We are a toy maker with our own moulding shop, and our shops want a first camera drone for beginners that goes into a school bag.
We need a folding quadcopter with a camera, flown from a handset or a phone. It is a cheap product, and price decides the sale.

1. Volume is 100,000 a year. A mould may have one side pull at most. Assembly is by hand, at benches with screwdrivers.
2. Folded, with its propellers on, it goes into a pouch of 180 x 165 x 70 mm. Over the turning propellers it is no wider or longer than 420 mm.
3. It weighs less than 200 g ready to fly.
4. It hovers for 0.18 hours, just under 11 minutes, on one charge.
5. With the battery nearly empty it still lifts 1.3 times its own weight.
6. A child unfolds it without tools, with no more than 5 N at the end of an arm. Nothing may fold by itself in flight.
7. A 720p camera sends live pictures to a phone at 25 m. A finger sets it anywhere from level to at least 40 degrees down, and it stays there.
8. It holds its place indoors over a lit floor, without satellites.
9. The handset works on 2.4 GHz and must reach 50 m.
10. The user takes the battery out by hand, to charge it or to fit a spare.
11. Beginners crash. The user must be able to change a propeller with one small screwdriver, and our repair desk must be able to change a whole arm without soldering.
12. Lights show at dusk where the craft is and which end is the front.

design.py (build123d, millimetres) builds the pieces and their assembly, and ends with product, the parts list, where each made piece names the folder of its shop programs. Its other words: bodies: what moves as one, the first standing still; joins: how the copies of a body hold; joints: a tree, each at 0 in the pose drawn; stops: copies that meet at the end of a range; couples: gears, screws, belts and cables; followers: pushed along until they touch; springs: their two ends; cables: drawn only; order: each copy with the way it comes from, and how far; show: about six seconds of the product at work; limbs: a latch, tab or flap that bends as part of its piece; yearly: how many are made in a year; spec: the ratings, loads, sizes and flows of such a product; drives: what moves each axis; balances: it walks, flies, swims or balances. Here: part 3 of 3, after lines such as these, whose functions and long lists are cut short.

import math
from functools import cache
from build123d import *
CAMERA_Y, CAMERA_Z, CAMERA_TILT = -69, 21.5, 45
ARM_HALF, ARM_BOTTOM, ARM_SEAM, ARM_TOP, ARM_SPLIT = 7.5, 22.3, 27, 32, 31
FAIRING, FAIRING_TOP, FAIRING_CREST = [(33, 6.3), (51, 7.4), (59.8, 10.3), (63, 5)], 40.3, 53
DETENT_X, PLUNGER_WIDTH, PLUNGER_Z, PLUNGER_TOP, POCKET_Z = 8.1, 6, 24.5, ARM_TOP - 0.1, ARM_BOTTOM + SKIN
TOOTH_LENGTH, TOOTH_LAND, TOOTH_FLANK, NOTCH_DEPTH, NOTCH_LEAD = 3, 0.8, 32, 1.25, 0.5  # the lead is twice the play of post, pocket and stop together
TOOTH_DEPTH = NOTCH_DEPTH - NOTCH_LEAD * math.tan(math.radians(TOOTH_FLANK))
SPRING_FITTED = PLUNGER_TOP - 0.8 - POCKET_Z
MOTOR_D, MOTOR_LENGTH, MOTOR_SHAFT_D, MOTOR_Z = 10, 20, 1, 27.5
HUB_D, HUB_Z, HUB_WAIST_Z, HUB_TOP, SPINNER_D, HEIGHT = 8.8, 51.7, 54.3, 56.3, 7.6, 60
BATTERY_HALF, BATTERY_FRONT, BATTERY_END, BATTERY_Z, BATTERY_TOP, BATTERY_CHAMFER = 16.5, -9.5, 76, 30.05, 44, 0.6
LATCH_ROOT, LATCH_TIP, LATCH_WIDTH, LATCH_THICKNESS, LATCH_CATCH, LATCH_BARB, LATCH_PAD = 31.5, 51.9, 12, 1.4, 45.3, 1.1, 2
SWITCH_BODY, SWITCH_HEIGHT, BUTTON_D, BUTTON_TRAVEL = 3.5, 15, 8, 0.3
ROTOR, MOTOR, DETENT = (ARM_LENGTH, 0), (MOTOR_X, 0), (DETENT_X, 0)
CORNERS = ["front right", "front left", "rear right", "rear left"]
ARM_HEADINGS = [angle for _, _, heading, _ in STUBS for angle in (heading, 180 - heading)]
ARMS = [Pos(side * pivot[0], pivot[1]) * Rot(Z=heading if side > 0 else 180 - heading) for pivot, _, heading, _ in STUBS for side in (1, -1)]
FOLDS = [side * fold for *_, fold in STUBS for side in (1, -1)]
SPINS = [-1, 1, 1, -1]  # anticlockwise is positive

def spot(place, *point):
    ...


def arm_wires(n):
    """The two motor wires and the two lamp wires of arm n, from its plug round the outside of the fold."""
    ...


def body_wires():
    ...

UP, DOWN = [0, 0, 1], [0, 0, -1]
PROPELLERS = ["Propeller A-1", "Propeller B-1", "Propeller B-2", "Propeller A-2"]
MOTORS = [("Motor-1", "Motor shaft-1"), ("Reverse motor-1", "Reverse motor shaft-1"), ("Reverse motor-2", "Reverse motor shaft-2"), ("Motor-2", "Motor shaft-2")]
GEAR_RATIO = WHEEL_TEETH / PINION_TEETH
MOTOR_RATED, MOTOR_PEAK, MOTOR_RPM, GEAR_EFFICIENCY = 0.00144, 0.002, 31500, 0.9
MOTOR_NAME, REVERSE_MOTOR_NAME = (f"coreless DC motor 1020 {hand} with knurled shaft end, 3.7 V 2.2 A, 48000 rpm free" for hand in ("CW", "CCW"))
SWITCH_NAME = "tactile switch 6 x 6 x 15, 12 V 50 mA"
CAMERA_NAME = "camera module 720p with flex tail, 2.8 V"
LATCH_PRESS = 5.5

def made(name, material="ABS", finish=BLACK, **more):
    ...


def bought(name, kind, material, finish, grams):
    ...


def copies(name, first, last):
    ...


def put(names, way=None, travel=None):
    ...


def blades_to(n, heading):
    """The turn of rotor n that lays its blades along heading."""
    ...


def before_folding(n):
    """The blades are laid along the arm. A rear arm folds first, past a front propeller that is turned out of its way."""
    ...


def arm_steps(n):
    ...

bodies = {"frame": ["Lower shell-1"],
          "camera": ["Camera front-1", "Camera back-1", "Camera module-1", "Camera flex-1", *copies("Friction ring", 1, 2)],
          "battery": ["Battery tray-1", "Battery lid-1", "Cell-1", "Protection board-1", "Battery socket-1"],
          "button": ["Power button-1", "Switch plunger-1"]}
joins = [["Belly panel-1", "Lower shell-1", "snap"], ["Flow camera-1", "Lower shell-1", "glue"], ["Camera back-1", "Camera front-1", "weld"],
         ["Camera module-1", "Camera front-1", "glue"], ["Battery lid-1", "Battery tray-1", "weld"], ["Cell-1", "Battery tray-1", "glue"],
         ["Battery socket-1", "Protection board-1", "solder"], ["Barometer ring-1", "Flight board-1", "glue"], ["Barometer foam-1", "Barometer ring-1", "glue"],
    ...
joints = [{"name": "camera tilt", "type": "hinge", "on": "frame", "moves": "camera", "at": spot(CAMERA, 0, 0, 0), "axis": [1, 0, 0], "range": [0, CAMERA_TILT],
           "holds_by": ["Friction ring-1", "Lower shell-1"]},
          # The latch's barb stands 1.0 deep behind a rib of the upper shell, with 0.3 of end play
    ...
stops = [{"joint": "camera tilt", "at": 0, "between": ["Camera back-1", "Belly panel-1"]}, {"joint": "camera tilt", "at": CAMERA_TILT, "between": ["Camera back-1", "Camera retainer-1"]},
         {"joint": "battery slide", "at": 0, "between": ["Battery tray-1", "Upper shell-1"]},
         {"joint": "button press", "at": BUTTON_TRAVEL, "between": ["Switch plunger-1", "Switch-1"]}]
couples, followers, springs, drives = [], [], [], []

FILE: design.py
for n, (corner, arm, fold, spin) in enumerate(zip(CORNERS, ARMS, FOLDS, SPINS)):
    k, (motor, motor_shaft), plunger = n + 1, MOTORS[n], f"Detent plunger-{n + 1}"
    bodies[f"{corner} arm"] = [*(f"{name}-{k}" for name in ("Arm", "Arm cover", "Pod cover", "Motor cap", "Lamp board", "Board screw", "Detent spring")), motor,
                               *copies("Bush", 2 * k - 1, 2 * k), *copies("Cover screw", 2 * k - 1, 2 * k), *copies("Cover screw", 2 * k + 7, 2 * k + 8)]
    bodies[f"{corner} propeller"] = [f"Rotor shaft-{k}", f"Gear wheel-{k}", PROPELLERS[n], f"Propeller screw-{k}"]
    bodies[f"{corner} armature"] = [motor_shaft, f"Pinion-{k}"]
    bodies[f"{corner} plunger"] = [plunger]
    joins += [[f"Pod cover-{k}", f"Arm-{k}", "snap"], [motor, f"Arm-{k}", "press"], [f"Pinion-{k}", motor_shaft, "press"], [f"Gear wheel-{k}", f"Rotor shaft-{k}", "press"],
              *([bush, f"Arm-{k}", "press"] for bush in copies("Bush", 2 * k - 1, 2 * k)), [f"Foot pad-{k}", f"Foot-{k}", "press"], [f"Arm plug-{k}", f"Arm socket-{k}", "press"]]
    joints += [{"name": f"{corner} fold", "type": "hinge", "on": "frame", "moves": f"{corner} arm", "at": spot(arm, 0, 0, ARM_SEAM), "axis": UP if fold > 0 else DOWN,
                "range": [0, abs(fold)], "after": before_folding(n), "holds_by": [plunger, "Upper shell-1"]},
               {"name": f"{corner} rotor", "type": "hinge", "on": f"{corner} arm", "moves": f"{corner} propeller", "at": spot(arm, *ROTOR, FAIRING_TOP), "axis": [0, 0, spin]},
               {"name": f"{corner} motor", "type": "hinge", "on": f"{corner} arm", "moves": f"{corner} armature", "at": spot(arm, *MOTOR, MOTOR_Z), "axis": [0, 0, spin]},
               {"name": f"{corner} detent", "type": "slide", "on": f"{corner} arm", "moves": f"{corner} plunger", "at": spot(arm, *DETENT, ARM_SEAM), "axis": DOWN,
                "range": [round(TOOTH_DEPTH - NOTCH_DEPTH, 2), PLUNGER_Z - POCKET_Z]}]
    stops += [{"joint": f"{corner} fold", "at": end, "between": [f"Arm-{k}", "Lower shell-1"]} for end in (0, abs(fold))]
    couples.append({"follows": f"{corner} motor", "drive": f"{corner} rotor", "ratio": -GEAR_RATIO, "between": [f"Pinion-{k}", f"Gear wheel-{k}"]})
    followers.append({"joint": f"{corner} detent", "between": [plunger, "Upper shell-1"], "toward": -1})
    springs.append({"copy": f"Detent spring-{k}", "from": [f"{corner} arm", spot(arm, *DETENT, POCKET_Z)], "to": [f"{corner} plunger", spot(arm, *DETENT, POCKET_Z + SPRING_FITTED)]})
    drives.append({"joint": f"{corner} rotor", "by": [motor, motor_shaft], "rated": round(MOTOR_RATED * GEAR_RATIO * GEAR_EFFICIENCY, 4),
                   "peak": round(MOTOR_PEAK * GEAR_RATIO * GEAR_EFFICIENCY, 4), "speed": MOTOR_RPM * 6 / GEAR_RATIO})

# A motor's crimped contacts pass the fairing's hole before they click into the arm's plug; the spare part is the whole arm with its lead.
# Each arm stands by itself on its post, with spring and plunger lying in their upright pocket. Its wires are pressed into their slots, and both flex tails plugged in,
# before the flight board covers them. The upper shell rests on the plungers with its bosses in their sockets and its posts in the sleeves, and the pivot screws draw it down.
order = [
    *(step for n in range(4) for step in arm_steps(n)),
    {"group": "camera", "steps": [put("Camera front-1"), put(["Camera module-1", "Camera flex-1"], [0, 1, 0], 12), put("Camera back-1", [0, 1, 0], 6),
                                  put("Friction ring-1", [1, 0, 0], 6), put("Friction ring-2", [-1, 0, 0], 6)]},
    {"group": "video board", "steps": [put("Video board-1"), put(["Camera socket-1", "Flow socket-1"], UP, 6)]},
    {"group": "belly", "steps": [put("Belly panel-1"), put("@video board", UP, 12), put(copies("Board screw", 5, 6), UP, 10)]},
    {"group": "nose", "steps": [put("Nose-1"), put(copies("Nose lamp", 1, 2), [0, 1, 0], 12)]},
    {"group": "flight board", "steps": [put("Flight board-1"), put(["Power plug-1", "Video socket-1", "Nose socket-1", *copies("Arm socket", 1, 4)], UP, 10),
                                        put(["Switch-1", "Switch plunger-1"], UP, 10), put("Barometer ring-1", UP, 10), put("Barometer foam-1", UP, 10)]},
    {"group": "protection", "steps": [put("Protection board-1"), put("Battery socket-1", UP, 6)]},
    {"group": "battery", "steps": [put("Battery tray-1"), put("@protection", UP, 12), put("Cell-1", UP, 14), put("Battery lid-1", UP, 12)]},
    put("Lower shell-1"), put("@belly", DOWN, 20), put("@camera", UP, 20), {"put": ["Camera flex end-1"], "path": [[0, -4.3, 0], [0, 0, 20]]},
    put("Camera retainer-1", UP, 20), put(copies("Cover screw", 17, 18), DOWN, 12), put("Flow camera-1", UP, 20), {"put": ["Flow flex end-1"], "path": [[0, 4.3, 0], [0, 0, 20]]},
    put("@nose", UP, 10), put(copies("Shell screw", 7, 8), DOWN, 25), *(put(f"@arm {k}", UP, 40) for k in range(1, 5)),
    put("@flight board", UP, 12), put(copies("Board screw", 7, 10), UP, 20), put(["Video plug-1", "Nose plug-1", *copies("Arm plug", 1, 4)], UP, 12),
    put("Power button-1", UP, 8), put("Upper shell-1", UP, 40), put([*copies("Pivot screw", 1, 4), *copies("Shell screw", 1, 6)], DOWN, 28),
    put(copies("Foot", 1, 4), DOWN, 12), put(copies("Shell screw", 9, 12), DOWN, 15), put(copies("Foot pad", 1, 4), DOWN, 6), put("@battery", [0, 1, 0], 75)]

REAR_FOLDS, FRONT_FOLDS = ({f"{CORNERS[n]} fold": abs(FOLDS[n]) for n in pair} for pair in ((2, 3), (0, 1)))
BLADES_ASIDE, BLADES_ALONG = {**before_folding(2), **before_folding(3)}, {**blades_to(0, ARM_HEADINGS[0]), **blades_to(1, ARM_HEADINGS[1])}
show = [{"move": BLADES_ASIDE, "seconds": 0.3}, {"move": REAR_FOLDS, "seconds": 0.6}, {"move": BLADES_ALONG, "seconds": 0.2}, {"move": FRONT_FOLDS, "seconds": 0.6},
        {"move": dict.fromkeys(FRONT_FOLDS, 0), "seconds": 0.6}, {"move": BLADES_ASIDE, "seconds": 0.2}, {"move": dict.fromkeys(REAR_FOLDS, 0), "seconds": 0.6},
        {"move": {"button press": BUTTON_TRAVEL}, "seconds": 0.1}, {"move": {"button press": 0}, "light": True, "seconds": 0.1},
        {"move": {"camera tilt": CAMERA_TILT}, "seconds": 0.5}, {"move": {f"{corner} rotor": 2880 for corner in CORNERS}, "seconds": 3, "steady": True}]

product = {
    "name": "Folding camera quadcopter",
    "yearly": 100000,
    "pieces": {
        **made("Lower shell"), **made("Upper shell"), **made("Nose"), **made("Belly panel"), **made("Foot"), **made("Foot pad", "TPE", "#4a4a4c rubber"), **made("Power button"),
        **made("Camera front"), **made("Camera back"), **made("Camera retainer"), **made("Battery tray"), **made("Battery lid"),
        **made("Arm"), **made("Arm cover"), **made("Pod cover", "PC", "#f2d8c0 translucent plastic"), **made("Motor cap"),
        **made("Propeller A", "PP", "#38383b plastic"), **made("Propeller B", "PP", "#38383b plastic"), **made("Detent plunger", "acetal (POM)"),
        **made("Gear wheel", "acetal (POM)", "#f1dcc6 plastic"), **made("Pinion", "PA6", "white plastic"),
        **made("Rotor shaft", "stainless steel 304", "stainless steel"), **made("Detent spring", "spring steel", "steel"),
        **made("Barometer ring", "foam", "black foam"), **made("Barometer foam", "foam", "black foam"),
        **made("Flight board", "FR4", "green"), **made("Video board", "FR4", "green"), **made("Lamp board", "FR4", "#c9803c"), **made("Protection board", "FR4", "green"),
        **bought("Motor", MOTOR_NAME, "steel", "nickel", 6.85), **bought("Motor shaft", MOTOR_NAME, "steel", "steel", 0.15),
        **bought("Reverse motor", REVERSE_MOTOR_NAME, "steel", "nickel", 6.85), **bought("Reverse motor shaft", REVERSE_MOTOR_NAME, "steel", "steel", 0.15),
        **bought("Bush", "oil-filled sintered bronze bush 2 x 5 x 2.5", "sintered bronze", "bronze", 0.27),
        **bought("Cell", "lithium-polymer pouch cell 903068, 3.7 V 1700 mAh 20C", "aluminium", "silver", 32.7),
        **bought("Camera module", CAMERA_NAME, "PC", "black plastic", 0.7), **bought("Camera flex", CAMERA_NAME, "PET", "#b5541c plastic", 0.05),
        **bought("Flow camera", "optical-flow camera module with flex tail, 2.8 V", "PC", "black plastic", 0.4),
        **bought("Camera flex end", "stiffened end of the 720p camera's flex tail, 24 ways, pitch 0.5", "PET", "#b5541c plastic", 0.03),
        **bought("Flow flex end", "stiffened end of the flow camera's flex tail, 8 ways, pitch 0.5", "PET", "#b5541c plastic", 0.01),
        **bought("Camera socket", "flex connector with clamping lid, Hirose FH12-24S-0.5SH", "PA6", "white plastic", 0.3),
        **bought("Flow socket", "flex connector with clamping lid, Hirose FH12-8S-0.5SH", "PA6", "white plastic", 0.14),
        **bought("Switch", SWITCH_NAME, "PA6", "black plastic", 0.25), **bought("Switch plunger", SWITCH_NAME, "PA6", "black plastic", 0.15),
        **bought("Power plug", "battery blade connector, male, 3 ways, pitch 4, 15 A", "PA6", "black plastic", 0.9),
        **bought("Battery socket", "battery blade connector, female, 3 ways, pitch 4, 15 A", "PA6", "black plastic", 0.6),
        **{key: value for use, series, ways, amps in (("Arm", "EH", 4, 3), ("Video", "PH", 3, 2), ("Nose", "PH", 2, 2)) for key, value in {
            **bought(f"{use} socket", f"JST {series} header B{ways}B-{series}, {amps} A", "PA6", "white plastic", 0.06 * ways),
            **bought(f"{use} plug", f"JST {series} plug {series}R-{ways}, {amps} A", "PA6", "white plastic", 0.05 * ways)}.items()},
        "Nose lamp": {"bought": "LED 3", "finish": "clear"}, "Friction ring": {"bought": "ORING 3x1"},
        "Shell screw": {"bought": "TAPPING 1.7x6"}, "Cover screw": {"bought": "TAPPING 1.4x5"}, "Board screw": {"bought": "TAPPING 1.4x4"},
        "Pivot screw": {"bought": "TAPPING 2x12"}, "Propeller screw": {"bought": "TAPPING 1.2x6"}},
    "bodies": bodies, "joins": joins, "joints": joints, "stops": stops, "couples": couples, "followers": followers, "springs": springs, "drives": drives,
    "limbs": [{"name": "battery latch", "of": "Battery lid-1", "box": [[-LATCH_WIDTH / 2 - 0.5, LATCH_ROOT, BATTERY_TOP - LATCH_THICKNESS - 0.1], [LATCH_WIDTH / 2 + 0.5, LATCH_TIP + 0.5, BATTERY_TOP + LATCH_PAD + 0.5]],
               "at": [0, LATCH_ROOT, BATTERY_TOP - LATCH_THICKNESS / 2], "axis": [-1, 0, 0], "range": [0, LATCH_PRESS]}],
    # Rails: VBAT, 3.7 V from the cell through its protection board, which trips at 36 A (21 A at the least), and the blade connector, 7.5 A in a hover and 12.5 A peak;
    #   3.0 V, 40 mA, from the flight board's regulator; VCAM, 5 V, 0.25 A, by Q6 and a step-up converter, and from that on the video board 3.3 V by a step-down converter, then 2.8 and 1.5 V.
    # Motors: 1.71 A each in a hover and 3 A peak, from VBAT to the low-side MOSFETs Q1 to Q4, by the two middle wires of each arm's plug. No brakes or encoders.
    #   A shunt under each MOSFET goes to the controller's ADC: it limits the motor to 3 A, and stops all four when one stays blocked for 0.3 s.
    # Arm lamps: 12 mA each, switched by Q5, by the two outer wires of each arm's plug. Nose lamps: also Q5, by the two-way plug.
    # Inertial sensor, barometer and radio: on the flight board; the radio's antenna, a wire with a free end, lies in the nose. The cell's thermistor: middle blade, to the controller's ADC, fed from one of its pins.
    # Both cameras: flex cables to the video board, which has VCAM, ground and a serial line by the three-way plug, and the white antenna.
    # Charging: the battery comes out, and takes a USB lead with its own charger, which is not built.
    # Stop: the power button is an input of the controller, which then turns Q1 to Q6 and the thermistor off and sleeps on 20 uA; resistors hold them off at reset.
    "cables": [*(wire for n in range(4) for wire in arm_wires(n)), *body_wires()],
    "order": order,
    "show": show,
    "balances": True,
    "spec": {"size": [305, 300, HEIGHT], "grams": 187, "volts": 3.7, "watts": 28, "run_hours": 0.18},
}
